Subject: Tracked carrier for our flood hoses

Our crews pump out flooded streets and polders. They still drag DN200 lay-flat hose across mud by hand. We need a radio-controlled tracked vehicle with powered hose reels that lays the hose and winds it back in. We expect to build 30 a year. It is a mid-priced product: cost counts, but so does a breakdown in a flood.

It carries four 30 m lengths, up to 75 kg each when wet, for two lines of 60 m or one of 120 m. The flat hose is 316 mm wide and 10 mm thick. Its outer coupling is up to 280 mm across; the slim inner one needs a gap of 221 mm to pass through. Winding in one length may take two minutes. A snagged hose must not wreck the machine.

With hoses aboard it must stay within 2.5 m long, 1.4 m wide and 1.9 m high, and within 1,250 kg for our trailer. It should do 2.5 km/h, clear a 130 mm stone between its tracks, press on the ground with no more than 25 kPa, and climb, descend and stop on 25 degree banks. People will lean on the hose outlet, so allow 600 N there.

It works outdoors in rain and mud. The supply is 48 V, as on our pumping robots. Our duty averages 2.4 kW and must last 1.5 hours, with recharging from 230 V within eight hours. We want an emergency stop at each end that works without software.

We are steel fabricators with a small machine shop. There is no budget for moulds, dies or casting patterns.

## Design

**What the banks and the hose ask for**

I estimate 720 kg for the empty vehicle, but a tally by groups comes nearer 820 kg. With 300 kg of wet hose I therefore calculate with 1,120 kg, or 11.0 kN.

On 25 degrees each track must pull 11.0 × sin 25° / 2 = 2.3 kN. Turning on the spot, with friction of 0.7 and 1.27 m of belt on the ground, takes 0.7 × 11.0 × 1.27 / 4 = 2.44 kN m. Over a 0.92 m track spacing that is 2.7 kN a side. Dragging in a 75 kg hose over grass at a friction of 0.6 takes about 440 N.

**Four coils within 1.4 m**

Each length gets its own reel. One reel with 60 m would bury a 280 mm coupling in the middle of its coil.

A reel is 366 mm wide over its spokes, so four abreast would need 1,464 mm before any bearing. Two stacked 720 mm reels above a deck at 550 mm would reach 1,990 mm. Both break the limits. I use two lanes, 554 mm apart, each with a low reel at the outlet and a high reel behind it. The axes lie 767 mm apart lengthwise and 260 mm in height, which leaves 90 mm between the flanges.

The price is a break in laying. A high hose cannot pass the low reel, so the crew lifts out the empty low reel first.

**A drum with room for a coupling**

The inner coupling has to lie inside the drum, so no shaft can pass through. Two bent 4 mm plates form the core. A 25 mm tube stiffens each plate's open edge, and the 222 mm between the tubes just admits the coupling, which needs 221 mm. Welding can use up that 1 mm, so the jig must hold it and every drum be gauged. Spokes, hubs and rings welded from four quadrants make the flanges. An 8 mm web behind each driven flange carries torque from hub to core.

The low reels have square stubs that drop into open chucks, each closed by a screwed keeper. Uprights hold them on both sides. The high reels' axis is above the side panels, so outer supports would mean more framework there. Instead each is bolted to a spindle on a central stand and overhangs a double-row wheel bearing.

**Winding in, and a hose that snags**

Each reel has a 500 W, 1,500 rpm motor, a 50:1 worm box and a chain from 16 to 40 teeth. That gives 3.2 × 50 × 2.5 × 0.6 = 240 N m at 12 rpm. Even 440 N on the full 340 mm coil needs only 150 N m. A coil has 18.5 turns, so it is in after 1.5 minutes.

Driving a low reel directly on its axis fails on width. Gearbox and clutch alone measure 178 mm along the shaft, and only 138 mm lies between reel and skin. The chain lets the drive stand on the deck.

A 100 N m friction clutch limits the reel to 250 N m. It is open without power, so the reel runs free for laying, against a small drag brake that stops it overrunning. On a nearly bare drum the hose's lever is about 105 mm, so slipping means 250 / 0.105 = 2.4 kN of pull. This case sizes the reel supports. A 160 N m clutch would slip only at 400 N m, and one row of a high reel's bearing would then see an estimated 21 kN, above its static rating of about 17 kN.

**Tracks for soft ground**

25 kPa needs 0.44 m² of belt under an even load. But the centre of mass is estimated 86 mm ahead of the belts' middle, and 200 mm belts would press 30 kPa at the front end. Two 250 mm belts on 1.27 m give 0.64 m² and bring that estimate to 24 kPa. On the inside they reach 9 mm over the gearboxes, 9 mm clear of their corners. Five bottom rollers a side spread the load, while idler and sprocket stand higher so that the belt climbs obstacles.

The sprocket's pitch radius is 115 mm. A 2 kW motor on a 30:1 gearbox gives 260 N m at 67 rpm, or 2.9 km/h, with a 500 N m peak. The bank takes 266 N m before rolling resistance, and turning on level ground 304 N m. Both use the short-term reserve. A spring-applied brake is to hold the machine without power; its torque isn't specified yet, and must exceed the bank's 266 N m at the sprocket.

The sprocket shaft has its own bearings, which keep belt tension off the gearbox. The idler slides 60 mm on a screw and gives way against a spring preloaded to about 7.5 kN.

**Over the edge without chafing**

Hose leaves between two 32 mm stainless rollers with an 11 mm gap, which also wrings it on the way in. A coupling can't pass, so two ring pins free the upper roller. Below them a shelf carries the parked couplings. Its round rail stands 3 mm above the plate, so the hose runs on the tube. Four loose pegs keep the couplings in place. They leave 296 mm between them, so they are pulled out for the 316 mm hose.

With all 600 N on one leg of the 32 × 3 mm rail, the stress at its root is 600 × 187 / 1,815 = 62 MPa.

**Thirty a year from tube and sheet**

Without moulds or patterns, the structure is sawn S235 box tube and laser-cut plate, welded in jigs and powder coated. Drum plates, bars, spokes and webs are S355. Skins are 2 mm sheet with bent lips. Bearing seats in welded plates are bored after cutting. Wheels, axles, chucks and housings are turned. Sprockets and chain wheels are cut from wear plate, which needs no gear cutting.

Belts, gearmotors, clutches, chains, bearings, battery and electrical units are bought.

**Power, cables and stops**

2.4 kW for 1.5 hours is 3.6 kWh; a 48 V, 100 Ah battery holds 4.8 kWh. All six motors at peak draw 2 × 90 + 4 × 20 = 260 A, within the battery's 300 A. A 15 A charger refills it in 100 / 15 = 6.7 hours.

Drivers, controller and tilt sensor sit in an IP65 cabinet with its glands underneath. Every motor is fixed to the chassis, so no cable crosses a turning joint.

Two stop buttons in series feed the main contactor, the clutches and the drivers' safe torque off. Either one stops the motors, lets the track brakes close and frees the reels, with no software involved.

**Building and servicing it**

Undercarriage and body are welded separately and joined by six M12 bolts. Rollers and final drives are built on the bench. A final drive goes in and out whole, because its 100 mm seat is wider than the shaft's 98 mm flange. Reel drives, chains and guards follow, then battery, cabinet and cables. Reels, hoses, shelf, front skins and rear panel come last. Shims under the reel gearmotors tension the chains.

**Check against the brief**

- Length: met, about 2,270 mm with couplings on the shelf.
- Width: met, 1,253 mm from the key to the bearing cap's grip screw on the far side.
- Height: met, 1,710 mm.
- Mass: 1,020 to 1,120 kg estimated against 1,250 kg; to be weighed.
- Ground pressure: not shown yet. The estimate is 11.0 / 0.635 = 17.3 kPa on average and 17.3 × (1 + 6 × 86 / 1,270) = 24 kPa at the front end. That leaves little margin on an estimated mass and balance, so the load at each end is to be weighed; above 25 kPa the tracks must be lengthened.
- Ground clearance: met, 150 mm under the cross members.
- Speed: met on the level, 2.9 km/h.
- 25 degree banks: to be tested. Climbing exceeds the continuous rating, so long banks will heat the motors. Unless their short-term rating covers the longest bank, they need a lower gear or more power. Turning on the spot there takes 266 + 304 × cos 25° = 542 N m, which exceeds the peak, so the controller must bar it. With the centre of mass estimated 765 mm up and 550 mm behind the first roller, the machine tips outlet-first at 36 degrees standing still. A dead stop from full speed at 25 degrees would leave little margin, so normal braking is ramped; an emergency stop is not. Beyond 15 degrees, or without the tilt sensor's signal, the controller must therefore hold the machine to half speed, which leaves a quarter of the energy to tip it; that function isn't in the model yet. At 15 degrees tipping takes (1 − cos 21°) / (1 − cos 11°) = 3.6 times the energy that it takes at 25, so full speed is allowed up to there. A tethered stop with full reels has to confirm both.
- Four lengths, two lines or one: met, with the low reel lifted out between lengths.
- Winding time: met by calculation, 1.5 minutes.
- Snagged hose: met by calculation in the reels and their bearings, open at the shelf, and to be tested. The clutches slip at 250 N m, still above the 150 N m for winding in. On a nearly bare drum the most loaded row of a high reel's bearing then sees about 21 × 250 / 400 = 13 kN, against a static rating of about 17 kN. The low reels' most loaded bearing would reach its limit at 400 N m, and the drum lips would come close to yield beside their welds; at 250 N m both carry 250 / 400 = 63% of that. But 2.4 kN straight down on one leg of the shelf's rail would give 62 × 2.4 / 0.6 = 248 MPa, above the 235 MPa yield of S235. What the plate and the other leg take off it has to be worked out, or the rail made thicker.
- 600 N at the outlet: met in the rail, 62 MPa against 235 MPa; its welds, back plate and screws are still to be calculated, and the welded shelf is to be tested.
- Supply, running time and recharging: met on capacity, with 48 V, 4.8 kWh and 6.7 hours.
- Emergency stops: provided at both ends; function to be tested.
- Rain and mud: to be tested, also for stones that jam between belts and gearboxes.
- Price: not costed.

design.py (build123d, millimetres) builds the pieces and their assembly, and ends with product, the parts list, where each made piece names the folder of its shop programs. Its other words: bodies: what moves as one, the first standing still; joins: how the copies of a body hold; joints: a tree, each at 0 in the pose drawn; stops: copies that meet at the end of a range; couples: gears, screws, belts and cables; rolls: how it runs on the floor; cables: drawn only; order: each copy with the way it comes from, and how far; show: about six seconds of the product at work; along: threaded on before the wire is fixed; yearly: how many are made in a year; spec: the ratings, loads, sizes and flows of such a product; drives: what moves each axis; tools: tool points with their payload. Part 1 of 4:

FILE: design.py
"""Tracked hose reel carrier: two rubber tracks and four powered reels of DN200 lay-flat hose, 48 V, radio controlled.
x runs across the vehicle, y from the outlet face to the service end, z up from the floor."""
from collections import namedtuple
from math import acos, atan2, cos, degrees, dist, pi, radians, sin, sqrt, tan

from build123d import *


Section = namedtuple("Section", "w h wall r")
Cut = namedtuple("Cut", "section length start end", defaults=(0, 0))  # length on the centre line, bevels of the ends
SIDES = (-1, 1)
RIGHT, LEFT, BACK, FRONT, UP, DOWN = (1, 0, 0), (-1, 0, 0), (0, 1, 0), (0, -1, 0), (0, 0, 1), (0, 0, -1)
ON_BASE = (Align.CENTER, Align.CENTER, Align.MIN)
CLEAR = {3: 3.4, 4: 4.5, 5: 5.5, 6: 6.6, 8: 9, 10: 11, 12: 13.5, 16: 17.5}
PITCH = {3: 0.5, 4: 0.7, 5: 0.8, 6: 1, 8: 1.25, 10: 1.5, 12: 1.75, 16: 2}
SUNK_HEAD = {5: 11.2, 6: 13.44, 8: 17.92}  # ISO 10642
BEARING_GRIP, BEARING_SLIDE = 0.01, 0.01  # a side: one ring of a bearing is pressed (N7, m5), the other slides (H7, g6)
END_PLAY = 0.1  # a shoulder or spacer between two inner rings keeps each outer ring this far off its own shoulder
PANEL_HOLE = 7.5  # M6, with play for the welded frame
RIVET_NUT_D, RIVET_NUT_L, RIVET_NUT_GRIP = 9, 14, 5  # M6


def polar(r, angle, centre=(0, 0)):
    return centre[0] + r * cos(radians(angle)), centre[1] + r * sin(radians(angle))


def circle_of(d, count, start=0):
    return [polar(d / 2, start + 360 * k / count) for k in range(count)]


# ---- Tracks
TRACK_X, BELT_W, BELT_LINKS, BELT_T, CORD_DEPTH, LUG_H, HORN_H = 460, 250, 54, 22, 14.6, 20, 25
SIPE_YS = range(22, 115, 12)  # fine grooves across the top of each lug
WHEEL_R, WHEEL_Z, IDLER_Y, SPROCKET_Y = 100, 260, 233, 1780
ROLLER_R, ROLLER_W, ROLLER_WAIST, ROLLER_TREAD, TREAD_EDGE = 65, 112, 28, 14, 1.5
ROLLING_R = ROLLER_R - 1  # under load the treads sink into the rubber
ROLLER_Z = LUG_H + BELT_T + ROLLING_R
ROLLER_YS = [397 + 318 * k for k in range(5)]
TOP_ROLLER, BRACKET_W = (1040, WHEEL_Z + WHEEL_R - ROLLING_R), 46
IDLER_W, IDLER_RIB, IDLER_HUB = 72, 26, 36
MUD_HOLE, MUD_HOLES = 25, circle_of(136, 10)  # in the idler
SEAT_D, SEAT_DEPTH, WHEEL_BORE, AXLE_D, SPACER_D, SPACER_L = 47, 22, 41, 20, 25, 10.4  # 6204 bearing and 25 x 47 x 7 seal
WHEEL_GAP, AXLE_SHIM, AXLE_THREAD = 3, 0.5, 23  # the shims are chosen to fill the bent channel or welded fork
ROLLER_AXLE, IDLER_AXLE = (w + 2 * (WHEEL_GAP - AXLE_SHIM) for w in (ROLLER_W, IDLER_W))
FRAME_W, FRAME_T, FRAME_BEND, FRAME_TOP, FRAME_EDGE, FRAME_Y = 130, 6, 8, 200, 112, (376, 1660, 1700)
FRAME_HOLE_D, FRAME_HOLES = 10, [(860, 150), (1135, 150)]
CHEEK_T, HEAD_Y, HEAD_T, IDLER_TRAVEL = 8, 350, 10, 60
SLIDE_Y = HEAD_Y + HEAD_T
HOUSING_Y = SLIDE_Y + IDLER_TRAVEL
TENSIONER_HOUSING = Cut(Section(100, 120, 4, 8), 245)
SLIDE_TUBE = Cut(Section(90, 110, 3, 6), 230)
SPRING_D, SPRING_WIRE, SPRING_COILS, SPRING_FITTED, SPRING_FREE = 78, 14, 6, 150, 180  # preset SiCr wire, 7.5 kN preload, 24 of recoil
NUT_PLATE_T, STOP_PIN_D, STOP_PIN_Z = 20, 10, 30
STOP_PIN_AT = SPRING_FITTED + NUT_PLATE_T + STOP_PIN_D / 2
END_PLATE_Y = HOUSING_Y + TENSIONER_HOUSING.length
RING_YS, RING_Z, RING_ROD, RING_R, RING_CORNER, RING_SIDE, RING_HANG, SADDLE_T = (500, 1590), 150, 16, 38, 22, 14, 48, 20
SPROCKET_TEETH, SPROCKET_T, SPROCKET_TIP, SPROCKET_PILOT, SPROCKET_BOLTS = 10, 20, 120, 50, circle_of(76, 6)
DRIVE_X, DRIVE_FLANGE, DRIVE_PLATE_T, DRIVE_PILOT_D, DRIVE_HOUSING_D, DRIVE_HOUSING_L = 360, 20, 15, 100, 90, 76
GEARBOX_BOLTS, GEARBOX_W, GEARBOX_SPIGOT, SHAFT_D, SHAFT_THREAD = circle_of(130, 4, 45), 120, 4, 28, 28
KEY_W, KEY_H, KEY_SEAT, TRACK_KEY_L, TRACK_KEY_AT, CLUTCH_KEY_L = 8, 7, 4, 80, -42, 50  # DIN 6885 A
TRACK_PLUG_YS = (1662, 1626)  # power and signal

# ---- Subframe
BODY_Z, HALF_W, BODY_L = 510, 600, 2000
SUB_TUBE = Section(50, 50, 3, 6)
RAIL_X, REAR_POST_X, CROSS_YS, BUMPER_Y, BRACE_ANGLE, BRACE_RISE = 250, 130, (485, 1580, 1080), 30, 35, 225
CROSS_SECTION, END_PAD, END_PAD_T = Section(80, 50, 3, 6), (96, 66), 5  # the pads give the tubes a flat face where the channel curves away
CROSS_MEMBER, REAR_CROSS_MEMBER = (Cut(CROSS_SECTION, 2 * (TRACK_X - t) - FRAME_W) for t in (END_PAD_T, DRIVE_PLATE_T))
CABLE_GUARD_W, CABLE_GUARD_TONGUE, CABLE_GUARD_XS = 440, 190, (-70, 70)
BUMPER = Cut(Section(40, 30, 2.5, 5), 1000)
BUMPER_END = Cut(BUMPER.section, 60, 0, 45)
RAIL = Cut(SUB_TUBE, BODY_L - 2 * BUMPER_Y - BUMPER.section.w)
POST = Cut(SUB_TUBE, BODY_Z - SUB_TUBE.h - FRAME_TOP)
RAIL_TIE = Cut(SUB_TUBE, 2 * RAIL_X - SUB_TUBE.w)
BRACE = Cut(Section(30, 40, 2.5, 5), BRACE_RISE / sin(radians(BRACE_ANGLE)), BRACE_ANGLE, BRACE_ANGLE - 90)
MOUNT_W, MOUNT_T, MOUNT_PAD_T, MOUNT_YS = 60, 10, 15, (490, 1025, 1745)
MOUNT_X = RAIL_X + SUB_TUBE.w / 2 + MOUNT_W / 2

# ---- Body
SKIN_T, SKIN_BEND, SKIN_LIP, LIP_RELIEF = 2, 2, 22, 2
LINER_T, CLADDING_T = 1.2, 1  # floor and hood; sides of the uprights
INNER_W = HALF_W - SKIN_T
DECK_TUBE, UPRIGHT_TUBE = Section(30, 40, 2.5, 5), Section(90, 40, 2.5, 5)
SILL_X, SILL_Z = INNER_W - DECK_TUBE.w / 2, BODY_Z + DECK_TUBE.h / 2
DECK_Z = BODY_Z + DECK_TUBE.h
FLOOR_Z = DECK_Z + LINER_T
DECK_YS, REAR_TUBE_Y = (445, 1070, 1180), 1700
SCUPPER, SCUPPERS = (220, 320), [(s * 245, y) for s in SIDES for y in (230, 830)]  # water and grit off the hoses fall through the floor
FASCIA_W, FASCIA_TOP, SHOULDER_Z, SIDE_TOP, SLOPE, UPRIGHT_L = 1156, 700, 1090, 1240, 42, 625
SLOPE_RUN = (SIDE_TOP - SHOULDER_Z) / tan(radians(SLOPE))
UPRIGHT_X, UPRIGHT_MID = INNER_W - UPRIGHT_TUBE.w / 2, UPRIGHT_TUBE.h / 2
UPRIGHT_XS = (-UPRIGHT_X, 0, UPRIGHT_X)
MITRES = ((90 - SLOPE) / 2, SLOPE / 2, 45)
UPRIGHT_LINE = [(UPRIGHT_MID, DECK_Z), (UPRIGHT_MID, SHOULDER_Z - UPRIGHT_MID * tan(radians(MITRES[0]))),
                (SLOPE_RUN + UPRIGHT_MID * tan(radians(MITRES[1])), SIDE_TOP - UPRIGHT_MID),
                (UPRIGHT_L - UPRIGHT_MID, SIDE_TOP - UPRIGHT_MID), (UPRIGHT_L - UPRIGHT_MID, DECK_Z)]
UPRIGHT_FRONT, UPRIGHT_SLOPE, UPRIGHT_TOP, UPRIGHT_REAR = (
    Cut(UPRIGHT_TUBE, dist(a, b), start, -end) for a, b, start, end in zip(UPRIGHT_LINE, UPRIGHT_LINE[1:], (0, *MITRES), (*MITRES, 0)))
SILL, CROSS_TUBE = Cut(DECK_TUBE, BODY_L - SKIN_BEND), Cut(DECK_TUBE, 2 * (INNER_W - DECK_TUBE.w))
BEARER, BEARER_Y = Cut(Section(60, 40, 2.5, 5), CROSS_TUBE.length), UPRIGHT_L - UPRIGHT_MID  # under the rear feet of the uprights
FRONT_BEAM = Cut(UPRIGHT_TUBE, UPRIGHT_X - UPRIGHT_TUBE.w)
BEAM_Z = FASCIA_TOP - UPRIGHT_TUBE.w / 2
STEP_Y, BULKHEAD_Y, HOOD_Y, HOOD_Z, HOOD_FALL = 1435, 1500, 1630, 1425, 21.5
TAIL_Z = HOOD_Z - (BODY_L - HOOD_Y) * tan(radians(HOOD_FALL))
CORNER_POST, REAR_PANEL_TOP = Cut(DECK_TUBE, 680), 860
SEAM_Y, SEAM_GAP = 610, 0.6
HOOD_LIP, PANEL_LIP, COVER_SCREWS = 45, 38, [(85, -55), (205, -58), (85, 92)]
SLOT_L, SLOT_W, SLOT_DY, SLOT_DZ, SLOT_Y, SLOT_Z = 76, 26, 143, 73, 98, 582
SLOT_ROWS = (8, 7, 6, 5, 5, 6, 7, 8, 7, 6)  # slots in each column, from the outlet end
REAR_SLOT_Y, REAR_SLOT_DY, REAR_SLOT_ROWS = 1694, 127, (11, 10, 9)
SKIN_FRONT_ZS, SKIN_TOP_YS, SKIN_REAR_SCREW, SKIN_SILL_YS = (800, 1054), (198, 396, 594), (598, 874), (20, 594)
SKIN_SCREWS = [*((UPRIGHT_MID, z) for z in SKIN_FRONT_ZS), *((y, SIDE_TOP - UPRIGHT_MID) for y in SKIN_TOP_YS), SKIN_REAR_SCREW,
               *((y, SILL_Z) for y in SKIN_SILL_YS)]
FASCIA_SCREW_Z, REAR_SCREW_Z, SKIN_BOLT = 678, 840, (737, 1073)
FASCIA_SCREWS = [*((x, SILL_Z) for x in UPRIGHT_XS), *((s * UPRIGHT_X, FASCIA_SCREW_Z) for s in SIDES)]
REAR_SCREWS = [*((x, SILL_Z) for x in UPRIGHT_XS), *((s * SILL_X, REAR_SCREW_Z) for s in SIDES)]

# ---- Reels
LANE_X, LOW_AXIS, HIGH_AXIS = 277, (358, 1090), (1125, 1350)
REELS = [(-1, LOW_AXIS, 0), (1, LOW_AXIS, 18), (-1, HIGH_AXIS, 9), (1, HIGH_AXIS, 9)]  # side, axis, angle as parked
FLANGE_R, OPENING_R, FLANGE_T, FLANGE_SLOT_R, FLANGE_SLOT_W, FLANGE_SLOT_ARC = 360, 245, 3, 312, 40, 22
REEL_GAP, SPOKE_D, SPOKE_WALL, SPOKES, HUB_R, HUB_FLAT, HUB_T = 334, 16, 2, 6, 32, 30, 20
SPOKE_NOTCH = 12
SPOKE_L = OPENING_R + SPOKE_NOTCH - HUB_FLAT - 0.5
STUB, STUB_CORNER, STUB_L = 30, 3, 45
CORE_R, CORE_W, CORE_T, CORE_LIP_ANGLE, CORE_BEND = 121, 140, 4, 60, 5
CORE_LIP, DRUM_BAR_D, DRUM_BAR_WALL, DRUM_MOUTH = 40, 25, 2, 222  # lip and bar carry the hose; the inner coupling passes between the bars
DRUM_BAR_RISE = (DRUM_MOUTH + DRUM_BAR_D) / 2 - CORE_R
DRUM_BAR_Y = CORE_W / 2 + sqrt((DRUM_BAR_D / 2) ** 2 - DRUM_BAR_RISE ** 2)
WEB_WAIST, WEB_T, CHOCK_X, CHOCK_L, CHOCK_H, CHOCK_T = 96, 8, 80, 124, 30, 3
LEAF_W, LEAF_T, LEAF_FREE, RETAINER_SCREWS = 50, 0.8, 7, [(-13, -40), (13, -40)]  # free, a leaf stands 7 degrees further in
HOSE_W, HOSE_T, HOSE_BORE, HOSE_WALL, COIL_R, COIL_HALF_TURNS, COIL_PITCH, COIL_LAYER, STRAP_X = 316, 10, 200, 4, 340, 37, 9.4, 8.1, -85
HUB_FACE = REEL_GAP / 2 + SPOKE_D
# A low reel's stubs lie in their chucks with play: each can tilt 1 degree, which takes up 3 mm between the welded uprights
CHUCK_FACE, CHUCK_D, CHUCK_SLOT, CHUCK_PLAY, CHUCK_FLARE = HUB_FACE + 2, 80, 25, 0.4, 6
KEEPER_SEAT, KEEPER_H, KEEPER_T, KEEPER_W, KEEPER_XS = 21, 12, 20, 72, (-27.5, 27.5)
INNER_HEAD, OUTER_HEAD, CHUCK_PILOT, PILOT_L, JOURNAL_D, JOURNAL_END = 36, 69, 42, 10, 35, 6
CLIP_D, CLIP_W = 33, 1.6  # groove for a DIN 471 circlip of 35
DISC_D, DISC_BOLTS, HOUSING_D, HOUSING_L, HOUSING_FLANGE, BEARING_PLATE_T = 135, circle_of(112, 6), 84, 38, 8, 8
CAP_T, CAP_FACE_D, CAP_POCKET, CAP_SCREW_SEAT, CAP_SCREW_L, PAD_SCREWS = 27, 88, 17.5, 19, 35, circle_of(44, 4)
# Drag brake: the set screw presses the disc springs from 4.1 to 3.4, and with 2.5 kN the pad gives 9 N m on the chuck's end
PAD_D, PAD_T, DISC_SPRINGS_H, BUTTON_D, BUTTON_T, BUTTON_PILOT, DRAG_SCREW_L = 56, 4, 3.4, 20, 3, (12, 6), 10
CHAIN_PITCH, CHAIN_ROLLER, WHEEL_TEETH, PINION_TEETH, TOOTH_T = 15.875, 10.16, 40, 16, 8  # ISO 606 10B-1
WHEEL_BOLTS, PULLER_HOLES, PINION_BOLTS, PINION_PILOT = circle_of(63, 4, 45), circle_of(112, 4), circle_of(52, 4, 45), 38
# A high reel is bolted to its spindle as a wheel is, and overhangs a double-row wheel bearing whose rows act 55 apart
HUB_BEARING_D, HUB_BEARING_W, HUB_BEARING_GRIP, HUB_SHOULDER, HUB_CLIP_D, HUB_CLIP_W = 68, 37, 0.025, 4, 71, 2.65  # groove for DIN 472 68 x 2.5
SQUARE_L, SQUARE_ACROSS, NOSE_D, NOSE_L, SPINDLE_FLANGE_D, SPINDLE_FLANGE_T, SPINDLE_THREAD = 19, 39.5, 60, 26, 108, 8, 28
HUB_WASHER_T, HIGH_WHEEL_BOLTS, HUB_HOUSING_AT = 5, circle_of(86, 6), NOSE_L + SPINDLE_FLANGE_T + 1
HUB_HOUSING_D, HUB_HOUSING_L, HUB_FLANGE, HUB_SCREW_SEAT, HUB_BOLTS = 160, 48, 21, 12, circle_of(128, 4, 45)
# Its drag brake: two brass plungers press on the chain wheel with 420 N each, and give 11 N m
PLUNGERS, PLUNGER_D, PLUNGER_L, PLUNGER_CROWN, PLUNGER_BORE, PLUNGER_POCKET = circle_of(132, 2, 90), 22, 24, 5, 18.5, (22.25, 18)
DRAG_SPRING_D, DRAG_WIRE, DRAG_COILS, DRAG_FREE = 18, 3, 3.5, 28
DRAG_FITTED = HUB_HOUSING_AT + PLUNGER_POCKET[1] - NOSE_L - PLUNGER_CROWN
LOW_DRIVE_Y, MOTOR_PAD_T, WORM_H, WORM_W, PINION_AT, WORM_KEY_AT = 500, 12, 72, 100, 128, 90
COIL_SCREWS, CLUTCH_D, CLUTCH_HOLE, ROTOR_END, FOOT_T = circle_of(80, 2, 90), 124, 140, 127, 11
WORM_TOP, SENSOR_AT, SENSOR_GAP, SENSOR_L, SENSOR_BRACKET_T, SENSOR_SCREWS = 94, 91, 2, 50, 3, [(0, -18), (0, 18)]
WORM_FEET, MOTOR_PAD_WINDOW = [(x, y) for x in (-58, 58) for y in (-62, 62)], (-45, -66, 45, 86, 15)
MOTOR_PAD, SHIM_T = (-75, -80, 75, 100), 8  # shims moved from under the feet to under the screw heads take up one link of chain
DRIVE_Z = DECK_Z + MOTOR_PAD_T + SHIM_T + WORM_H
LOW_CHAIN_X, HIGH_CHAIN_X = LANE_X + CHUCK_FACE + OUTER_HEAD + TOOTH_T / 2, LANE_X - HUB_FACE - NOSE_L + TOOTH_T / 2
LOW_DRIVE_X, HIGH_DRIVE_X = LOW_CHAIN_X - PINION_AT - TOOTH_T / 2, HIGH_CHAIN_X + PINION_AT + TOOTH_T / 2
STAND, STAND_PLATE_DROP, STAND_CAP_H, STAND_CAP_T = Cut(Section(60, 120, 3, 6), 725), 140, 137, 3
STRUT_FOOT, STRUT_ANGLE = (UPRIGHT_L, 600), 45
STRUT = Cut(DECK_TUBE, (HIGH_AXIS[0] - STAND.section.h / 2 - UPRIGHT_L) / cos(radians(STRUT_ANGLE)), -STRUT_ANGLE, -STRUT_ANGLE)
GUARD_R, GUARD_POST_L, GUARD_POST_STUD, GUARD_POST_ZS = 120, 55, 12, (760, 1085)
GUARD_X = STAND.section.w / 2 + GUARD_POST_L + CLADDING_T

# ---- Shelf and guide rollers
SHELF_Z, SHELF_T, SHELF_BACK_T, SHELF_X, SHELF_Y, SHELF_CORNER, SHELF_RAIL_D, SHELF_RAIL_WALL = 673, 3, 6, 502, -195, 70, 32, 3
SHELF_RAIL_Z = SHELF_Z + 3 - SHELF_RAIL_D / 2  # the rail stands above the plate, so that the hose runs on the round tube
SHELF_ROOT = -SKIN_T - SHELF_BACK_T
SHELF_BOLT_DX, SHELF_BOLT_DZ = 212, 23
SHELF_BOLTS = [(s * (UPRIGHT_X / 2 + k * SHELF_BOLT_DX), BEAM_Z - (SHELF_BOLT_DZ if k > 0 else 0)) for s in SIDES for k in (0, 1)]
SLEEVE_D, SLEEVE_WALL, SLEEVE_HOLE = 16, 2.5, 16.25
PEG_D, PEG_H, PEG_DX, PEG_Y = 20, 52, 158, -168
SOCKET_D, SOCKET_WALL, SOCKET_L, PEG_PLAY = 18, 2, 22, 0.4  # the pegs keep the parked couplings in place, and are pulled out for the flat hose
GUIDE_D, GUIDE_WALL, GUIDE_L, GUIDE_AXLE_D, GUIDE_AXLE_L, GUIDE_Y, GUIDE_ZS = 32, 2, 354, 12, 412, -30, (699, 742)
BUSH_L, BUSH_COLLAR, BUSH_SEAT, AXLE_HOLE = 22, 2, 28.8, 12.3
LUG_DX, LUG_T, LUG_W, ROLLER_POST_H, ROLLER_CHEEK_DX, CROSS_PIN, CROSS_PIN_L = 190.5, 15, 40, 92, 209.5, 5, 30
AXLE_PIN_HOLE = 6.2  # with play for the welded lugs
AXLE_FLATS, AXLE_FLATS_AT, E_CLIP_D, E_CLIP_W = 10.5, LUG_DX - LUG_T / 2 - 0.5, 9, 1.3  # DIN 6799 9
E_CLIP_AT = GUIDE_L / 2 + BUSH_COLLAR + 0.3
CORNER_SPOTS = [(s * SILL_X, BODY_L - DECK_TUBE.h / 2) for s in SIDES]
COUPLING_D, COUPLING_BORE, COUPLING_L, CLAMP_D, CLAMP_AT, COUPLING_Y, COUPLING_TILT = 280, 184, 96, 238, (42, 92), -192, 27  # DN200 quarter-turn
COUPLING_Z = SHELF_Z + CLAMP_D / 2 * cos(radians(COUPLING_TILT)) + CLAMP_AT[1] * sin(radians(COUPLING_TILT))
COUPLING_TURNS, INNER_SPIGOT_Y = (0, 15), -48
# Heads and spigots have the same sexless face, so any two ends join: three claws hook behind the other's three ledges
NECK_R, LEDGE_R, LEDGE_Z, LEDGE_START, LEDGE_ARC, CLAW_H, CLAW_PLAY, SPIGOT_LUG_R = 104, 110, (-10, -4), 19, 50, 17, 0.5, 118
# The free ends of the high hoses, from the middle of their reel: mouth, its direction, and sections (x, y, z, tilt, half width, half height)
HIGH_ENDS = [((108, -480, 165), (0.2, -0.85, -0.5), [(0, 20, 342, -3, 156, 3), (6, -105, 333, 14, 152, 11), (28, -220, 302, 18, 140, 42), (58, -325, 254, 24, 120, 82)]),
             ((170, -505, 60), (0.25, -0.55, -0.8), [(0, -40, 340, 7, 156, 3), (44, -150, 334, 18, 112, 32), (74, -264, 310, 28, 120, 62), (120, -378, 228, 46, 114, 88)])]

# ---- Electrics
BEACON, BREAKER, BREAKER_SCREWS, KEY_SWITCH = (-440, 1565), (1552, 952), [(y, z) for y in (-41, 41) for z in (-34, 34)], (1560, 730)
BEACON_SCREWS, ANTENNA, STOP_BUTTON, TERMINAL_DY, TERMINAL_H, TERMINAL_L = circle_of(70, 3), (440, 1565), (302, 1135), 30, 130, 14
SWITCH_HOLE, SWITCH_L = 22.5, 45  # IEC 60947-5-1 panel hole
OUTLET_STOP_Z, STOP_PLATE, STOP_PLATE_SCREWS, STOP_HOLES, STOP_LEAD = 790, (60, 90), [(0, -34), (0, 34)], (36, 25), (105, 75, 600)
INLET, EARTH_STUD, TAG_T, TAG_L, SEALING_T, CLIP_H = (1560, 730), (1560, 660), 1, 24, 1, 8
BATTERY_X, BATTERY_SIZE, CHARGER_X, CHARGER_SIZE, BAY_Y, BAY_BOLT_DY, BAR_T = -280, (480, 270, 220), 300, (230, 230, 90), 1830, 95, 10
CABINET_X, CABINET_Y, CABINET_Z, CABINET_SIZE, CABINET_WALL = -60, 1750, 880, (1000, 200, 300), 2
CABINET_MID = CABINET_Z + CABINET_SIZE[2] / 2
CABINET_BOLTS = [(CABINET_X + x, y) for x in (-475, 475) for y in (1850, 1915)]
PLATE_Y, PLATE_T, PLATE_SIZE, GLAND_Y, INPUT_GLAND_Y = 1765, 5, (960, 260), 1800, 1882
PLATE_SCREWS = [(x, z) for x in (-470, 470) for z in (-118, 118)]
LID_SCREWS = [(x, z) for x in (-491, 491) for z in (-141, 141)]
# Units on the mounting plate: size (across, between the ears, off the plate), places (x, z), and their turn
UNITS = {"Main fuse": ((40, 80, 50), [(-495, 1020)], 0), "Contactor": ((56, 70, 60), [(-435, 1020)], 0),
         "Precharge resistor": ((20, 50, 20), [(-425, 930)], 90), "Precharge relay": ((30, 30, 22), [(-490, 930)], 0),
         "Braking chopper": ((36, 120, 30), [(320, 1135)], 90), "Track driver": ((96, 130, 60), [(-305, 1010), (-195, 1010)], 0),
         "Reel driver": ((60, 130, 60), [(x, 1010) for x in (-100, -25, 50, 125)], 0), "Busbar": ((24, 550, 50), [(-115, 1135)], 90),
         "Converter": ((44, 60, 50), [(200, 1090)], 0), "Receiver": ((36, 50, 50), [(222, 965)], 0),
         "Tilt sensor": ((30, 30, 25), [(265, 945)], 0)}
BOARD, BOARD_SIZE, BOARD_T, BOARD_STANDOFF, HEADER_H, SIGNAL_CABLE = (335, 1040), (150, 130), 1.6, 10, 7.7, 4.5
BOARD_HOLES = [(x, y) for x in (-70, 70) for y in (-60, 60)]
BOARD_PLUGS = {"supply": (54, 36), "stop": (33, 36), "contactor": (12, 36), "drivers": (-12, 36), "receiver": (-40, 36), "precharge": (-58, 36),
               "outlet stop": (54, 56), **{f"sensor {k + 1}": (26 - 26 * k, -54) for k in range(4)},
               **{load: (52 - 26 * k, -36) for k, load in enumerate(("clutch 1", "clutch 2", "clutch 3", "clutch 4", "beacon"))}}
# Glands by their thread: cable diameter and places along x
GLANDS = {25: (16, (-325, -215, -495, -375)), 20: (10, (-275, -165, -100, -25, 50, 125)), 16: (SIGNAL_CABLE, (188, 222, *(283 + 26 * k for k in range(5))))}
INPUT_GLAND_XS = [BOARD[0] - x for name, (x, _) in BOARD_PLUGS.items() if name.startswith(("outlet", "sensor"))]  # M16, in a second row
GROMMET_HOLE, FLOOR_CABLE_X, CLUTCH_PLUG, MOTOR_PLUG = 26, 90, (72, 66), (290, 132)
FLOOR_GLANDS = {thread: [(s * FLOOR_CABLE_X, y) for s in SIDES] for thread, y in zip(GLANDS, TRACK_PLUG_YS)}
DRIVES = [(s * x, y, s * way) for x, y, way in ((LOW_DRIVE_X, LOW_DRIVE_Y, 1), (HIGH_DRIVE_X, HIGH_AXIS[0], -1)) for s in SIDES]  # x, y, output side
CABLE_Z, BEACON_LEAD = FLOOR_Z + 24, (BOARD[0] - BOARD_PLUGS["beacon"][0], 1300)
SENSOR_LANE, SENSOR_LEAD_Z = CLUTCH_PLUG[0] + 35, DRIVE_Z + 140
FLOOR_CLIPS = [*((x + way * dx, y) for x, _, way in DRIVES[:2] for dx in (0, CLUTCH_PLUG[0], SENSOR_LANE) for y in (1000, 1300)),
               *((STOP_LEAD[0], y) for y in (300, 800, 1320))]
BULKHEAD_CLIPS = [*((BEACON_LEAD[0], z) for z in (900, 1200)), *((x, BEACON_LEAD[1]) for x in (100, -300))]
BULKHEAD_GROMMETS = [*((x + way * dx, CABLE_Z if y == LOW_DRIVE_Y else z) for x, y, way in DRIVES
                       for dx, z in ((0, DRIVE_Z + MOTOR_PLUG[1]), (CLUTCH_PLUG[0], DRIVE_Z), (SENSOR_LANE, SENSOR_LEAD_Z))), (STOP_LEAD[0], CABLE_Z)]


# ---- Features that many pieces share
def facing(at, z, x=None):
    """The place at `at` whose z axis points along z; its y axis points upward unless x is given."""
    level = Vector(UP).cross(Vector(z))
    return Plane(at, x_dir=x or (level if level.length > 1e-6 else RIGHT), z_dir=z).location


def rods(points, way, d, length, mode=Mode.ADD):
    with Locations(*[facing(p, way) for p in points]):
        Cylinder(d / 2, length, align=ON_BASE, mode=mode)


def holes(points, way, d, depth):
    rods(points, way, d, depth, Mode.SUBTRACT)


def outline(points):
    """A polygon; a third number rounds that corner."""
    with BuildSketch() as sketch:
        flat = [p[:2] for p in points]
        clockwise = sum(a[0] * b[1] - a[1] * b[0] for a, b in zip(flat, flat[1:] + flat[:1])) < 0
        Polygon(*(flat[::-1] if clockwise else flat), align=None)
        for p in points:
            if len(p) > 2:
                fillet(sketch.vertices().sort_by_distance((*p[:2], 0))[0], p[2])
    return sketch.sketch


def turned(profile, arc=360):
    """The (r, z) profile revolved about z."""
    with BuildPart() as part:
        revolve(Plane.XZ * outline(profile), Axis.Z, arc)
    return part.part


def ring(bore, d, z0, z1, arc=360):
    return turned([(bore / 2, z0), (d / 2, z0), (d / 2, z1), (bore / 2, z1)], arc)


def blind_taps(points, way, d, depth):
    """Thread to depth, core hole two pitches further, and the drill's point."""
    core, end = (d - PITCH[d]) / 2, depth + 2 * PITCH[d]
    tool = turned([(0, 0), (d / 2, 0), (d / 2, depth), (core, depth), (core, end), (0, end + 0.6 * core)])
    with Locations(*[facing(p, way) for p in points]):
        add(tool, mode=Mode.SUBTRACT)


def sunk_holes(points, way, d, depth):
    mouth, r = SUNK_HEAD[d] / 2, CLEAR[d] / 2
    tool = turned([(0, 0), (mouth, 0), (r, mouth - r), (r, depth), (0, depth)])
    with Locations(*[facing(p, way) for p in points]):
        add(tool, mode=Mode.SUBTRACT)


def plate(points, t, bores=()):
    """A flat blank on z = 0, with holes as (diameter, centres)."""
    with BuildPart() as part:
        with BuildSketch():
            add(outline(points))
            for d, centres in bores:
                with Locations(*centres):
                    Circle(d / 2, mode=Mode.SUBTRACT)
        extrude(amount=t)
    return part.part


def corners(x0, y0, x1, y1, r=0):
    return [(x, y, r) if r else (x, y) for x, y in ((x0, y0), (x1, y0), (x1, y1), (x0, y1))]


def centred(w, h, r=0):
    return corners(-w / 2, -h / 2, w / 2, h / 2, r)


def box_tube(cut):
    """A sawn box section along z."""
    w, h, wall, r = cut.section
    with BuildPart() as part:
        with BuildSketch(Plane.XY.offset(-h)):
            RectangleRounded(w, h, r)
            RectangleRounded(w - 2 * wall, h - 2 * wall, r - wall, mode=Mode.SUBTRACT)
        extrude(amount=cut.length + 2 * h)
        for z, bevel, keep in ((0, cut.start, Keep.TOP), (cut.length, cut.end, Keep.BOTTOM)):
            split(bisect_by=Plane((0, 0, z), z_dir=(0, -sin(radians(bevel)), cos(radians(bevel)))), keep=keep)
    return part.part


def folded(points, t, r):
    """Section of a bent sheet that lies to the left of the points."""
    line = [Vector(p) for p in points]
    normals = [(b - a).normalized().rotate(Axis.Z, 90) for a, b in zip(line, line[1:])]
    pairs = list(zip(normals[:1] + normals, normals + normals[-1:]))
    left = [p + (m + n) * (t / (1 + m.dot(n))) for p, (m, n) in zip(line, pairs)]
    sides = [[(p.X, p.Y) if m == n else (p.X, p.Y, r + t * (way * m.cross(n).Z > 0)) for p, (m, n) in zip(side, pairs)] for side, way in ((line, 1), (left, -1))]
    return outline(sides[0] + sides[1][::-1])


def slots(centres, length=SLOT_L, width=SLOT_W, turn=0):
    with BuildSketch() as sketch:
        with Locations(*centres):
            SlotOverall(length, width, rotation=turn)
    return sketch.sketch


def tangent_angles(wheels):
    """For wheels (x, y, r) in anticlockwise order: the angles at which a band meets and leaves each."""
    leave = [degrees(atan2(b[1] - a[1], b[0] - a[0]) - acos((a[2] - b[2]) / dist(a[:2], b[:2]))) for a, b in zip(wheels, wheels[1:] + wheels[:1])]
    return [(start, start + (end - start) % 360) for start, end in zip(leave[-1:] + leave, leave)]


def band_line(wheels, grow):
    """The arcs and straights of a taut band, `grow` outside the wheels."""
    arcs = [[polar(r + grow, a, (x, y)) for a in (start, (start + end) / 2, end)] for (x, y, r), (start, end) in zip(wheels, tangent_angles(wheels))]
    return [e for arc, after in zip(arcs, arcs[1:] + arcs[:1]) for e in (Edge.make_three_point_arc(*arc), Edge.make_line(arc[2], after[0]))]


def band(wheels, inside, outside):
    with BuildSketch() as sketch:
        add(Face(Wire(band_line(wheels, outside))))
        add(Face(Wire(band_line(wheels, inside))), mode=Mode.SUBTRACT)
    return sketch.sketch


def keyseat(d, z, length):
    extrude(Plane((0, d / 2, z), x_dir=UP, z_dir=FRONT) * slots([(0, 0)], length, KEY_W), KEY_SEAT, mode=Mode.SUBTRACT)


def keyway(d, z0, z1):
    extrude(Plane.XY.offset(z0) * outline(corners(-KEY_W / 2, 0, KEY_W / 2, d / 2 + 3.3)), z1 - z0, mode=Mode.SUBTRACT)


# ---- Undercarriage
def make_track_frame():
    front, top_end, rear = FRAME_Y
    half, tab = FRAME_W / 2, ROLLER_Z - 24
    edge = [(front, FRAME_TOP), (front, tab, 10)]
    for a, b in zip(ROLLER_YS, ROLLER_YS[1:]):
        edge += [(a + 28, tab, 12), (a + 62, FRAME_EDGE, 20), (b - 62, FRAME_EDGE, 20), (b - 28, tab, 12)]
    edge += [(rear, tab, 10), (rear, 130, 10), (top_end, 165, 6), (top_end, FRAME_TOP)]
    with BuildPart() as part:
        extrude(Plane.XZ * folded([(half, 0), (half, FRAME_TOP), (-half, FRAME_TOP), (-half, 0)], FRAME_T, FRAME_BEND), -BODY_L)
        extrude(Plane.YZ * outline(edge), FRAME_W, both=True, mode=Mode.INTERSECT)
        holes([(-half, y, ROLLER_Z) for y in ROLLER_YS], RIGHT, CLEAR[12], FRAME_W)
        holes([(-half, *spot) for spot in FRAME_HOLES], RIGHT, FRAME_HOLE_D, FRAME_W)
    return part.part


def make_top_roller_bracket():
    half, y, axle = FRAME_W / 2, BRACKET_W / 2, TOP_ROLLER[1] - FRAME_TOP
    with BuildPart() as part:
        extrude(Plane.XZ * folded([(-half, 150), (-half, 0), (half, 0), (half, 150)], FRAME_T, FRAME_BEND), BRACKET_W, both=True)
        extrude(Plane.YZ * outline([(-y, 0), (y, 0), (y, axle + 20, 15), (-y, axle + 20, 15)]), FRAME_W, both=True, mode=Mode.INTERSECT)
        holes([(-half, 0, axle)], RIGHT, CLEAR[12], FRAME_W)
    return part.part


def make_drive_plate():
    """It leads the belt's pull into the frame and the rear cross member: 1 kN m at full recoil, 180 MPa in its neck."""
    edge = [(-255, -125, 5), (-60, -125, 20), (88, -60, 50), (88, 88, 70), (-75, 88, 40), (-255, -50, 10)]
    return plate(edge, DRIVE_PLATE_T, [(DRIVE_PILOT_D, [(0, 0)]), (CLEAR[10], GEARBOX_BOLTS)])


def make_cross_member():
    return box_tube(CROSS_MEMBER)


def make_end_pad():
    return plate(centred(*END_PAD, 6), END_PAD_T)


def make_rear_cross_member():
    with BuildPart() as part:
        add(box_tube(REAR_CROSS_MEMBER))
        holes([(0, CROSS_SECTION.h / 2, REAR_CROSS_MEMBER.length / 2 + x) for x in CABLE_GUARD_XS], FRONT, RIVET_NUT_D, CROSS_SECTION.wall)
    return part.part


CABLE_GUARD_Y = REAR_TUBE_Y + DECK_TUBE.w / 2 + LINER_T


def make_cable_guard():
    """Shields the track motors' cables from behind and from below."""
    front, notch = CROSS_YS[1] - 15, CROSS_YS[1] + SUB_TUBE.h / 2 + 6
    with BuildPart() as part:
        extrude(Plane.YZ * folded([(front, FRAME_TOP), (CABLE_GUARD_Y, FRAME_TOP), (CABLE_GUARD_Y, DECK_Z - 6)], LINER_T, SKIN_BEND), CABLE_GUARD_W / 2, both=True)
        for s in SIDES:
            extrude(Plane.XY.offset(FRAME_TOP) * outline(corners(s * CABLE_GUARD_TONGUE / 2, front - 10, s * CABLE_GUARD_W, notch, 4)), LINER_T, mode=Mode.SUBTRACT)
        holes([(x, CROSS_YS[1], FRAME_TOP) for x in CABLE_GUARD_XS], UP, PANEL_HOLE, LINER_T)
        holes([(x, CABLE_GUARD_Y, SILL_Z) for x in CABLE_GUARD_XS], FRONT, PANEL_HOLE, LINER_T)
    return part.part


def make_post():
    return box_tube(POST)


def make_rail():
    return box_tube(RAIL)


def make_rail_tie():
    return box_tube(RAIL_TIE)


def make_brace():
    return box_tube(BRACE)


def make_bumper():
    return box_tube(BUMPER)


def make_bumper_end():
    return box_tube(BUMPER_END)


def make_mount_lug():
    return plate(centred(MOUNT_W, MOUNT_W, 3), MOUNT_T, [(14.5, [(0, 0)])])


def make_tensioner_housing():
    return box_tube(TENSIONER_HOUSING)


def make_housing_strip():
    return plate(centred(TENSIONER_HOUSING.length - 16, 40, 2), FRAME_T)


def make_end_plate():
    return plate(centred(96, 116, 6), HEAD_T, [(16.5, [(0, 0)])])


def make_slide_tube():
    with BuildPart() as part:
        add(box_tube(SLIDE_TUBE))
        holes([(-SLIDE_TUBE.section.w / 2, s * STOP_PIN_Z, STOP_PIN_AT) for s in SIDES], RIGHT, STOP_PIN_D, SLIDE_TUBE.section.w)
    return part.part


def make_fork_head():
    return plate(centred(112, 116, 4), HEAD_T)


def make_fork_cheek():
    reach = HEAD_Y - IDLER_Y
    return plate([(-30, -28, 20), (reach, -45), (reach, 45), (-30, 28, 20)], CHEEK_T, [(CLEAR[12], [(0, 0)])])


def make_nut_plate():
    w, h, wall, r = SLIDE_TUBE.section
    return plate(centred(w - 2 * wall - 1, h - 2 * wall - 1, r), NUT_PLATE_T, [(16, [(0, 0)])])


def wheel_bore(width):
    """Half of a track wheel's bore, from its face to its middle."""
    z, seat = width / 2, SEAT_D / 2 - BEARING_GRIP
    return [(SEAT_D / 2 + 1, z), (seat, z - 1), (seat, z - SEAT_DEPTH), (WHEEL_BORE / 2, z - SEAT_DEPTH)]


def symmetric(half):
    return half + [(r, -z) for r, z in half[::-1]]


ROLLER_FACE = [(ROLLER_R - TREAD_EDGE, ROLLER_W / 2), (ROLLER_R, ROLLER_W / 2 - TREAD_EDGE),
               (ROLLER_R, ROLLER_W / 2 - ROLLER_TREAD + TREAD_EDGE), (ROLLER_R - TREAD_EDGE, ROLLER_W / 2 - ROLLER_TREAD)]
IDLER_FACE = [(IDLER_HUB - 1, IDLER_W / 2), (IDLER_HUB, IDLER_W / 2 - 1), (IDLER_HUB, IDLER_RIB / 2 + 5), (IDLER_HUB + 5, IDLER_RIB / 2),
              (WHEEL_R - 3, IDLER_RIB / 2), (WHEEL_R, IDLER_RIB / 2 - 3)]


def make_track_roller():
    """A spool: the treads run on the rubber, the waist clears the guide horns."""
    return turned(symmetric([*ROLLER_FACE, (ROLLER_WAIST, ROLLER_W / 2 - ROLLER_TREAD)]) + symmetric(wheel_bore(ROLLER_W))[::-1])


def make_idler():
    with BuildPart() as part:
        add(turned(symmetric(IDLER_FACE) + symmetric(wheel_bore(IDLER_W))[::-1]))
        holes([(x, y, IDLER_RIB / 2) for x, y in MUD_HOLES], DOWN, MUD_HOLE, IDLER_RIB)
    return part.part


def axle_profile(length):
    """The bolts clamp the standing rings against the shoulders, past the balls."""
    seat, shoulder = AXLE_D / 2 - BEARING_SLIDE, length / 2 + AXLE_SHIM - WHEEL_GAP - SEAT_DEPTH + END_PLAY
    return symmetric([(AXLE_D / 2 - 0.5, length / 2), (seat, length / 2 - 1), (seat, shoulder), (SPACER_D / 2, shoulder)])


def dead_axle(length):
    with BuildPart() as part:
        add(turned([(0, length / 2), *axle_profile(length), (0, -length / 2)]))
        for s in SIDES:
            blind_taps([(0, 0, s * length / 2)], (0, 0, -s), 12, AXLE_THREAD)
    return part.part


def make_roller_axle():
    return dead_axle(ROLLER_AXLE)


def make_idler_axle():
    return dead_axle(IDLER_AXLE)


SPACER_OUTSIDE = [(SPACER_D / 2 - 0.4, SPACER_L), (SPACER_D / 2, SPACER_L - 1), (SPACER_D / 2, 0)]
SPACER_INSIDE = [(AXLE_D / 2 + 0.5, SPACER_L), (AXLE_D / 2 + 0.05, SPACER_L - 0.5), (AXLE_D / 2 + 0.05, 0)]


def make_seal_sleeve():
    return turned(SPACER_OUTSIDE + SPACER_INSIDE[::-1])


def make_sprocket():
    tooth = outline([(WHEEL_R - 6, -17), (SPROCKET_TIP, -7, 4), (SPROCKET_TIP, 7, 4), (WHEEL_R - 6, 17)])
    with BuildPart() as part:
        with BuildSketch() as blank:
            Circle(WHEEL_R)
            with PolarLocations(0, SPROCKET_TEETH, 90):
                add(tooth)
            fillet([v for v in blank.vertices() if abs(Vector(v).length - WHEEL_R) < 0.01 and abs(v.Y) > 1], 10)
        extrude(amount=SPROCKET_T)
        holes([(0, 0)], UP, SPROCKET_PILOT, SPROCKET_T)
        holes(SPROCKET_BOLTS, UP, CLEAR[10], SPROCKET_T)
        holes(circle_of(134, 6, 30), UP, 28, SPROCKET_T)  # mud holes
    return part.part


# Sprocket shaft and housing: z runs outward from the gearbox flange; seats for a 6207 bearing and, next to the sprocket, a double-row 4207
DRIVE_JOURNAL_R, DRIVE_SEAT_R, DRIVE_BEARING_W, SPROCKET_BEARING_W = 35 / 2 + BEARING_GRIP / 2, 72 / 2 + BEARING_SLIDE, 17, 23  # k5 and H7
SPROCKET_SEAT = TRACK_X - SPROCKET_T / 2 - DRIVE_X
SHAFT_END = -GEARBOX_W - 0.5  # the end washer seats on the shaft, so its screw puts no load on the bearings
SHAFT_STEM = [(SHAFT_D / 2 - 1, SHAFT_END), (SHAFT_D / 2 - 0.015, SHAFT_END + 1), (SHAFT_D / 2 - 0.015, 5), (17, 5), (DRIVE_JOURNAL_R, 6),
              (DRIVE_JOURNAL_R, DRIVE_HOUSING_L), (22, DRIVE_HOUSING_L), (22, DRIVE_HOUSING_L + 2), (49, DRIVE_HOUSING_L + 2)]
SHAFT_NOSE = [(SPROCKET_PILOT / 2 - 1, SPROCKET_SEAT + 10), (SPROCKET_PILOT / 2 - 0.02, SPROCKET_SEAT + 9), (SPROCKET_PILOT / 2 - 0.02, SPROCKET_SEAT), (49, SPROCKET_SEAT)]
DRIVE_PILOT_END = DRIVE_FLANGE + DRIVE_PLATE_T  # the pilot is wider than the shaft's flange: a final drive goes in and comes out whole
DRIVE_HOUSING_NOSE = [(DRIVE_HOUSING_D / 2 - 1, DRIVE_HOUSING_L), (DRIVE_HOUSING_D / 2, DRIVE_HOUSING_L - 1), (DRIVE_HOUSING_D / 2, DRIVE_PILOT_END + 5),
                      (DRIVE_PILOT_D / 2 - 0.03, DRIVE_PILOT_END), (DRIVE_PILOT_D / 2 - 0.03, DRIVE_FLANGE), (79, DRIVE_FLANGE)]
DRIVE_HOUSING_BACK = [(78, 0), (79, 1)]
DRIVE_SHOULDERS = (GEARBOX_SPIGOT + DRIVE_BEARING_W, DRIVE_HOUSING_L - SPROCKET_BEARING_W)
BEARING_SPACER, DRIVE_SPACER_L = (35.2, 42), DRIVE_SHOULDERS[1] - DRIVE_SHOULDERS[0]
DRIVE_BORE_INNER = [(36.5, 0), (DRIVE_SEAT_R, 1), (DRIVE_SEAT_R, DRIVE_SHOULDERS[0] + END_PLAY), (32.5, DRIVE_SHOULDERS[0] + END_PLAY)]
DRIVE_BORE_OUTER = [(36.5, DRIVE_HOUSING_L), (DRIVE_SEAT_R, DRIVE_HOUSING_L - 1), (DRIVE_SEAT_R, DRIVE_SHOULDERS[1] - END_PLAY), (32.5, DRIVE_SHOULDERS[1] - END_PLAY)]


def make_sprocket_shaft():
    with BuildPart() as part:
        add(turned([(0, SHAFT_STEM[0][1]), *SHAFT_STEM, *SHAFT_NOSE[::-1], (0, SHAFT_NOSE[0][1])]))
        holes([(x, y, SPROCKET_SEAT) for x, y in SPROCKET_BOLTS], DOWN, 10, 12)
        blind_taps([(0, 0, SHAFT_STEM[0][1])], UP, 10, SHAFT_THREAD)
        keyseat(SHAFT_D, TRACK_KEY_AT, TRACK_KEY_L)
    return part.part


def make_sprocket_housing():
    with BuildPart() as part:
        add(turned(DRIVE_HOUSING_NOSE + DRIVE_HOUSING_BACK[::-1] + DRIVE_BORE_INNER + DRIVE_BORE_OUTER[::-1]))
        holes(GEARBOX_BOLTS, UP, CLEAR[10], DRIVE_FLANGE)
    return part.part


def make_drive_spacer():
    return ring(*BEARING_SPACER, 0, DRIVE_SPACER_L)


# ---- Deck and uprights
def drilled_across(cut, spots):
    """A tube with holes for rivet nuts at (y, z) in both side walls, so that it serves left and right."""
    with BuildPart() as part:
        add(box_tube(cut))
        holes([(-cut.section.w / 2, y, z) for y, z in spots], RIGHT, RIVET_NUT_D, cut.section.w)
    return part.part


def make_sill():
    return drilled_across(SILL, [(0, y - SKIN_BEND) for y in SKIN_SILL_YS])


def make_cross_tube():
    return box_tube(CROSS_TUBE)


def make_upright_bearer():
    return box_tube(BEARER)


def drilled_cross_tube(xs):
    with BuildPart() as part:
        add(box_tube(CROSS_TUBE))
        holes([(-DECK_TUBE.w / 2, 0, CROSS_TUBE.length / 2 + x) for x in xs], RIGHT, RIVET_NUT_D, DECK_TUBE.wall)
    return part.part


def make_end_tube():
    return drilled_cross_tube(UPRIGHT_XS)


def make_rear_cross_tube():
    return drilled_cross_tube(CABLE_GUARD_XS)


def make_mount_pad():
    return plate(centred(MOUNT_W, MOUNT_W, 3), MOUNT_PAD_T, [(12, [(0, 0)])])

def make_floor():
    drains = [(s * LANE_X, y) for s in SIDES for y in (1400, 1560)]
    plug_welds = [(s * SILL_X, y) for s in SIDES for y in range(75, BODY_L, 200)]
    window = outline(corners(*(v + (1 if v > 0 else -1) for v in MOTOR_PAD), 6))
    with BuildPart() as part:
        add(plate(corners(-INNER_W, 0, INNER_W, BODY_L, 3), LINER_T, [*FLOOR_GLANDS.items(), (30, drains), (8, plug_welds)]))
        for x, y, _ in DRIVES:
            extrude(Pos(x, y) * window, LINER_T, mode=Mode.SUBTRACT)
        for spot in SCUPPERS:
            extrude(Pos(spot) * outline(centred(*SCUPPER, 30)), LINER_T, mode=Mode.SUBTRACT)
        feet = [(DECK_TUBE, CORNER_SPOTS), (STAND.section, [(0, HIGH_AXIS[0])]), (UPRIGHT_TUBE, [(x, y) for x in UPRIGHT_XS for y in (UPRIGHT_MID, BEARER_Y)])]
        for section, spots in feet:  # posts, stand and uprights stand on the frame's tubes
            with Locations(*spots):
                Box(section.w + 8, section.h + 8, LINER_T, align=ON_BASE, mode=Mode.SUBTRACT)
    return part.part


def make_upright_front():
    with BuildPart() as part:
        add(drilled_across(UPRIGHT_FRONT, [(0, z - DECK_Z) for z in SKIN_FRONT_ZS]))
        holes([(0, -UPRIGHT_MID, FASCIA_SCREW_Z - DECK_Z)], BACK, RIVET_NUT_D, UPRIGHT_TUBE.wall)
    return part.part


def make_middle_upright_front():
    """It carries the stop button between the two outlets."""
    z = OUTLET_STOP_Z - DECK_Z
    with BuildPart() as part:
        add(box_tube(UPRIGHT_FRONT))
        for d, depth in zip(STOP_HOLES, (UPRIGHT_TUBE.wall, UPRIGHT_TUBE.h)):
            holes([(0, -UPRIGHT_MID, z)], BACK, d, depth)
        holes([(x, -UPRIGHT_MID, z + dz) for x, dz in STOP_PLATE_SCREWS], BACK, RIVET_NUT_D, UPRIGHT_TUBE.wall)
    return part.part


def make_stop_plate():
    return plate(centred(*STOP_PLATE, 10), SKIN_T, [(SWITCH_HOLE, [(0, 0)]), (CLEAR[6], STOP_PLATE_SCREWS)])


def make_upright_slope():
    return box_tube(UPRIGHT_SLOPE)


def make_upright_top():
    return drilled_across(UPRIGHT_TOP, [(0, y - UPRIGHT_LINE[2][0]) for y in SKIN_TOP_YS])


def make_upright_rear():
    y, z = UPRIGHT_LINE[3]
    return drilled_across(UPRIGHT_REAR, [(y - SKIN_REAR_SCREW[0], z - SKIN_REAR_SCREW[1])])


def make_front_beam():
    with BuildPart() as part:
        add(box_tube(FRONT_BEAM))
        middle = FRONT_BEAM.length / 2
        holes([(0, -UPRIGHT_MID, middle), (-SHELF_BOLT_DZ, -UPRIGHT_MID, middle + SHELF_BOLT_DX)], BACK, SLEEVE_HOLE, UPRIGHT_TUBE.h)
    return part.part


def make_beam_sleeve():
    """Welded through the front beam, so that a shelf screw can't crush it."""
    return ring(SLEEVE_D - 2 * SLEEVE_WALL, SLEEVE_D, 0, UPRIGHT_TUBE.h)


CLADDING = [(5, FASCIA_TOP + 1), (UPRIGHT_TUBE.h + 1, FASCIA_TOP + 1, 2), (UPRIGHT_TUBE.h + 1, FLOOR_Z), (UPRIGHT_L - 5, FLOOR_Z),
            (UPRIGHT_L - 5, SIDE_TOP - 5), (SLOPE_RUN + 2, SIDE_TOP - 5), (5, SHOULDER_Z - 2)]


def make_side_cladding():
    return plate(CLADDING, CLADDING_T, [(CHUCK_D + 8, [LOW_AXIS]), (CLUTCH_HOLE, [(LOW_DRIVE_Y, DRIVE_Z - SHIM_T / 2)])])


def make_middle_cladding():
    return plate(CLADDING, CLADDING_T, [(DISC_D + 4, [LOW_AXIS]), (GROMMET_HOLE, [STOP_LEAD[1:]])])


BEARING_PLATE_DROP, SLOPE_REACH, MITRE_RELIEF, BEARING_PLATE_WINDOWS = 75, 50, 12, [(130, [(146, 17)]), (70, [(-105, 52)])]


def make_bearing_plate():
    """Welded to the upright's rear, top and slope, so that the overhung chuck is held on both sides; its corners clear the mitres' welds."""
    rear, top = UPRIGHT_L - UPRIGHT_TUBE.h - LOW_AXIS[0], SIDE_TOP - UPRIGHT_TUBE.h - LOW_AXIS[1]
    knee = SLOPE_RUN + UPRIGHT_TUBE.h * tan(radians(MITRES[1])) - LOW_AXIS[0]
    on_slope = [(knee - d * cos(radians(SLOPE)), top - d * sin(radians(SLOPE))) for d in (MITRE_RELIEF, SLOPE_REACH)]
    edge = [(-45, -BEARING_PLATE_DROP, 40), (rear, -BEARING_PLATE_DROP), (rear, top - MITRE_RELIEF), (rear - MITRE_RELIEF, top), (knee + MITRE_RELIEF, top), *on_slope]
    return plate(edge, BEARING_PLATE_T, [(HOUSING_D, [(0, 0)]), (6, DISC_BOLTS + COVER_SCREWS), *BEARING_PLATE_WINDOWS])


def make_stand():
    return drilled_across(STAND, [(0, z - DECK_Z) for z in GUARD_POST_ZS])


def make_stand_strut():
    return box_tube(STRUT)


def make_stand_plate():
    edge = [(-50, -STAND_PLATE_DROP, 5), (50, -STAND_PLATE_DROP, 5), (50, -95, 10), (68, -75, 10), (68, 70, 20), (-68, 70, 20), (-68, -75, 10), (-50, -95, 10)]
    return plate(edge, BEARING_PLATE_T, [(HOUSING_D, [(0, 0)]), (8, HUB_BOLTS)])


def make_stand_cap():
    """Two of these, welded between the stand plates, make a box of them and keep the rain out of the stand."""
    y = STAND.section.h / 2
    with BuildPart() as part:
        extrude(Plane.YZ * folded([(y, 0), (y, STAND_CAP_H), (0, STAND_CAP_H)], STAND_CAP_T, 4), STAND.section.w / 2, both=True)
    return part.part


def make_motor_pad():
    with BuildPart() as part:
        add(plate(corners(*MOTOR_PAD, 5), MOTOR_PAD_T, [(8, WORM_FEET)]))
        extrude(outline(corners(*MOTOR_PAD_WINDOW)), MOTOR_PAD_T, mode=Mode.SUBTRACT)
    return part.part


def make_battery_bar():
    return plate(centred(30, 300, 3), BAR_T, [(8, [(0, s * BAY_BOLT_DY) for s in SIDES])])


def make_corner_post():
    with BuildPart() as part:
        add(box_tube(CORNER_POST))
        holes([(0, DECK_TUBE.h / 2, REAR_SCREW_Z - DECK_Z)], FRONT, RIVET_NUT_D, DECK_TUBE.wall)
    return part.part


# ---- Skins: drawn in (y, z) with the outer face on z = 0; the right ones are their mirror images
def skin(edge, lips, columns=(), t=SKIN_T, depth=SKIN_LIP):
    """A sheet with a return lip on each of the numbered edges; columns are (y, number of slots)."""
    r = SKIN_BEND
    lip = folded([(-1, 0), (r + t, 0), (r + t, depth)], t, r)
    with BuildPart() as part:
        with BuildSketch():
            add(outline(edge))
            if columns:
                add(slots([(y, SLOT_Z + k * SLOT_DZ) for y, rows in columns for k in range(rows)]), mode=Mode.SUBTRACT)
        extrude(amount=t)
        for k in lips:
            a, b = Vector(edge[k]), Vector(edge[(k + 1) % len(edge)])
            extrude(facing(b, a - b) * Pos(0, 0, LIP_RELIEF) * lip, (a - b).length - 2 * LIP_RELIEF)
    return part.part


SLOT_COLUMNS = [(SLOT_Y + k * SLOT_DY, rows) for k, rows in enumerate(SLOT_ROWS)]


def mirrored(piece):
    with BuildPart() as part:
        add(piece)
        mirror(about=Plane.XY, mode=Mode.REPLACE)
    return part.part


def make_front_skin_left():
    r = SKIN_BEND
    edge = [(r, BODY_Z), (SEAM_Y, BODY_Z), (SEAM_Y, SIDE_TOP - r), (SLOPE_RUN + r * tan(radians(MITRES[1])), SIDE_TOP - r),
            (r, SHOULDER_Z - r * tan(radians(MITRES[0])))]
    with BuildPart() as part:
        add(skin(edge, (2, 3, 4), SLOT_COLUMNS[:4]))
        holes(SKIN_SCREWS, UP, PANEL_HOLE, SKIN_T)
        holes([LOW_AXIS], UP, DISC_D + 3, SKIN_T)
    return part.part


def make_front_skin_right():
    return mirrored(make_front_skin_left())


def rear_skin():
    front, top = SEAM_Y + SEAM_GAP, SIDE_TOP - SKIN_BEND
    edge = [(STEP_Y - 4, top), (front, top), (front, BODY_Z), (BODY_L, BODY_Z), (BODY_L, TAIL_Z), (HOOD_Y, HOOD_Z), (STEP_Y, HOOD_Z, 5),
            (STEP_Y, top - 4, 1.5), (STEP_Y - 4, top - 4, 1.5)]
    return skin(edge, (0,), SLOT_COLUMNS[4:] + [(REAR_SLOT_Y + k * REAR_SLOT_DY, rows) for k, rows in enumerate(REAR_SLOT_ROWS)])


def make_rear_skin_left():
    y, z = BREAKER
    with BuildPart() as part:
        add(rear_skin())
        extrude(Pos(y, z) * outline(centred(68, 36, 2)), SKIN_T, mode=Mode.SUBTRACT)
        holes([(y + dy, z + dz) for dy, dz in BREAKER_SCREWS], UP, CLEAR[4], SKIN_T)
        holes([KEY_SWITCH], UP, SWITCH_HOLE, SKIN_T)
        holes([SKIN_BOLT], UP, CLEAR[8], SKIN_T)
    return part.part


def make_rear_skin_right():
    with BuildPart() as part:
        add(mirrored(rear_skin()))
        holes([INLET], DOWN, SWITCH_HOLE, SKIN_T)
        holes([EARTH_STUD], DOWN, CLEAR[8], SKIN_T)
    return part.part


def make_chain_cover_right():
    """Keeps fingers that come through the skin's slots away from the low chain."""
    front, rear, bottom, top = UPRIGHT_TUBE.h + 6, UPRIGHT_L - UPRIGHT_TUBE.h - 6, FLOOR_Z + 4, SIDE_TOP - UPRIGHT_TUBE.h - 4
    edge = [(front, bottom), (rear, bottom), (rear, top), (SLOPE_RUN + 24, top), (front, SHOULDER_Z - 22)]
    with BuildPart() as part:
        add(skin(edge, (1, 4), t=CLADDING_T))
        holes([LOW_AXIS], UP, DISC_D + 4, CLADDING_T)
        holes([Vector(LOW_AXIS) + Vector(spot) for spot in COVER_SCREWS], UP, CLEAR[6], CLADDING_T)
    return part.part


def make_chain_cover_left():
    return mirrored(make_chain_cover_right())


def make_chain_guard():
    """Half of the case round the high chains; it slides off the spindle and lifts out past the clutch."""
    strut = STRUT_FOOT[1] + (HIGH_AXIS[0] - GUARD_R - STRUT_FOOT[0]) * tan(radians(STRUT_ANGLE)) - HIGH_AXIS[1]
    bottom, clutch, shoulder = FLOOR_Z + 4 - HIGH_AXIS[1], DRIVE_Z - HIGH_AXIS[1], GUARD_R * tan(radians(22.5))
    half = [(GUARD_R, bottom), (GUARD_R, shoulder), (shoulder, GUARD_R)]
    with BuildPart() as part:
        add(skin(half + [(-y, z) for y, z in half[::-1]], range(5), t=CLADDING_T, depth=GUARD_X - 1))
        holes([(0, 0)], UP, NOSE_D + 8, CLADDING_T)
        with Locations((-GUARD_R, strut, GUARD_X)):
            Box(10, 72, DECK_TUBE.w + 6, mode=Mode.SUBTRACT)
        holes([(0, z - HIGH_AXIS[1]) for z in GUARD_POST_ZS], UP, PANEL_HOLE, CLADDING_T)
        extrude(slots([(0, bottom)], 2 * (clutch - bottom) + CLUTCH_HOLE, CLUTCH_HOLE, 90), CLADDING_T, mode=Mode.SUBTRACT)
    return part.part


def make_chain_guard_right():
    return mirrored(make_chain_guard())
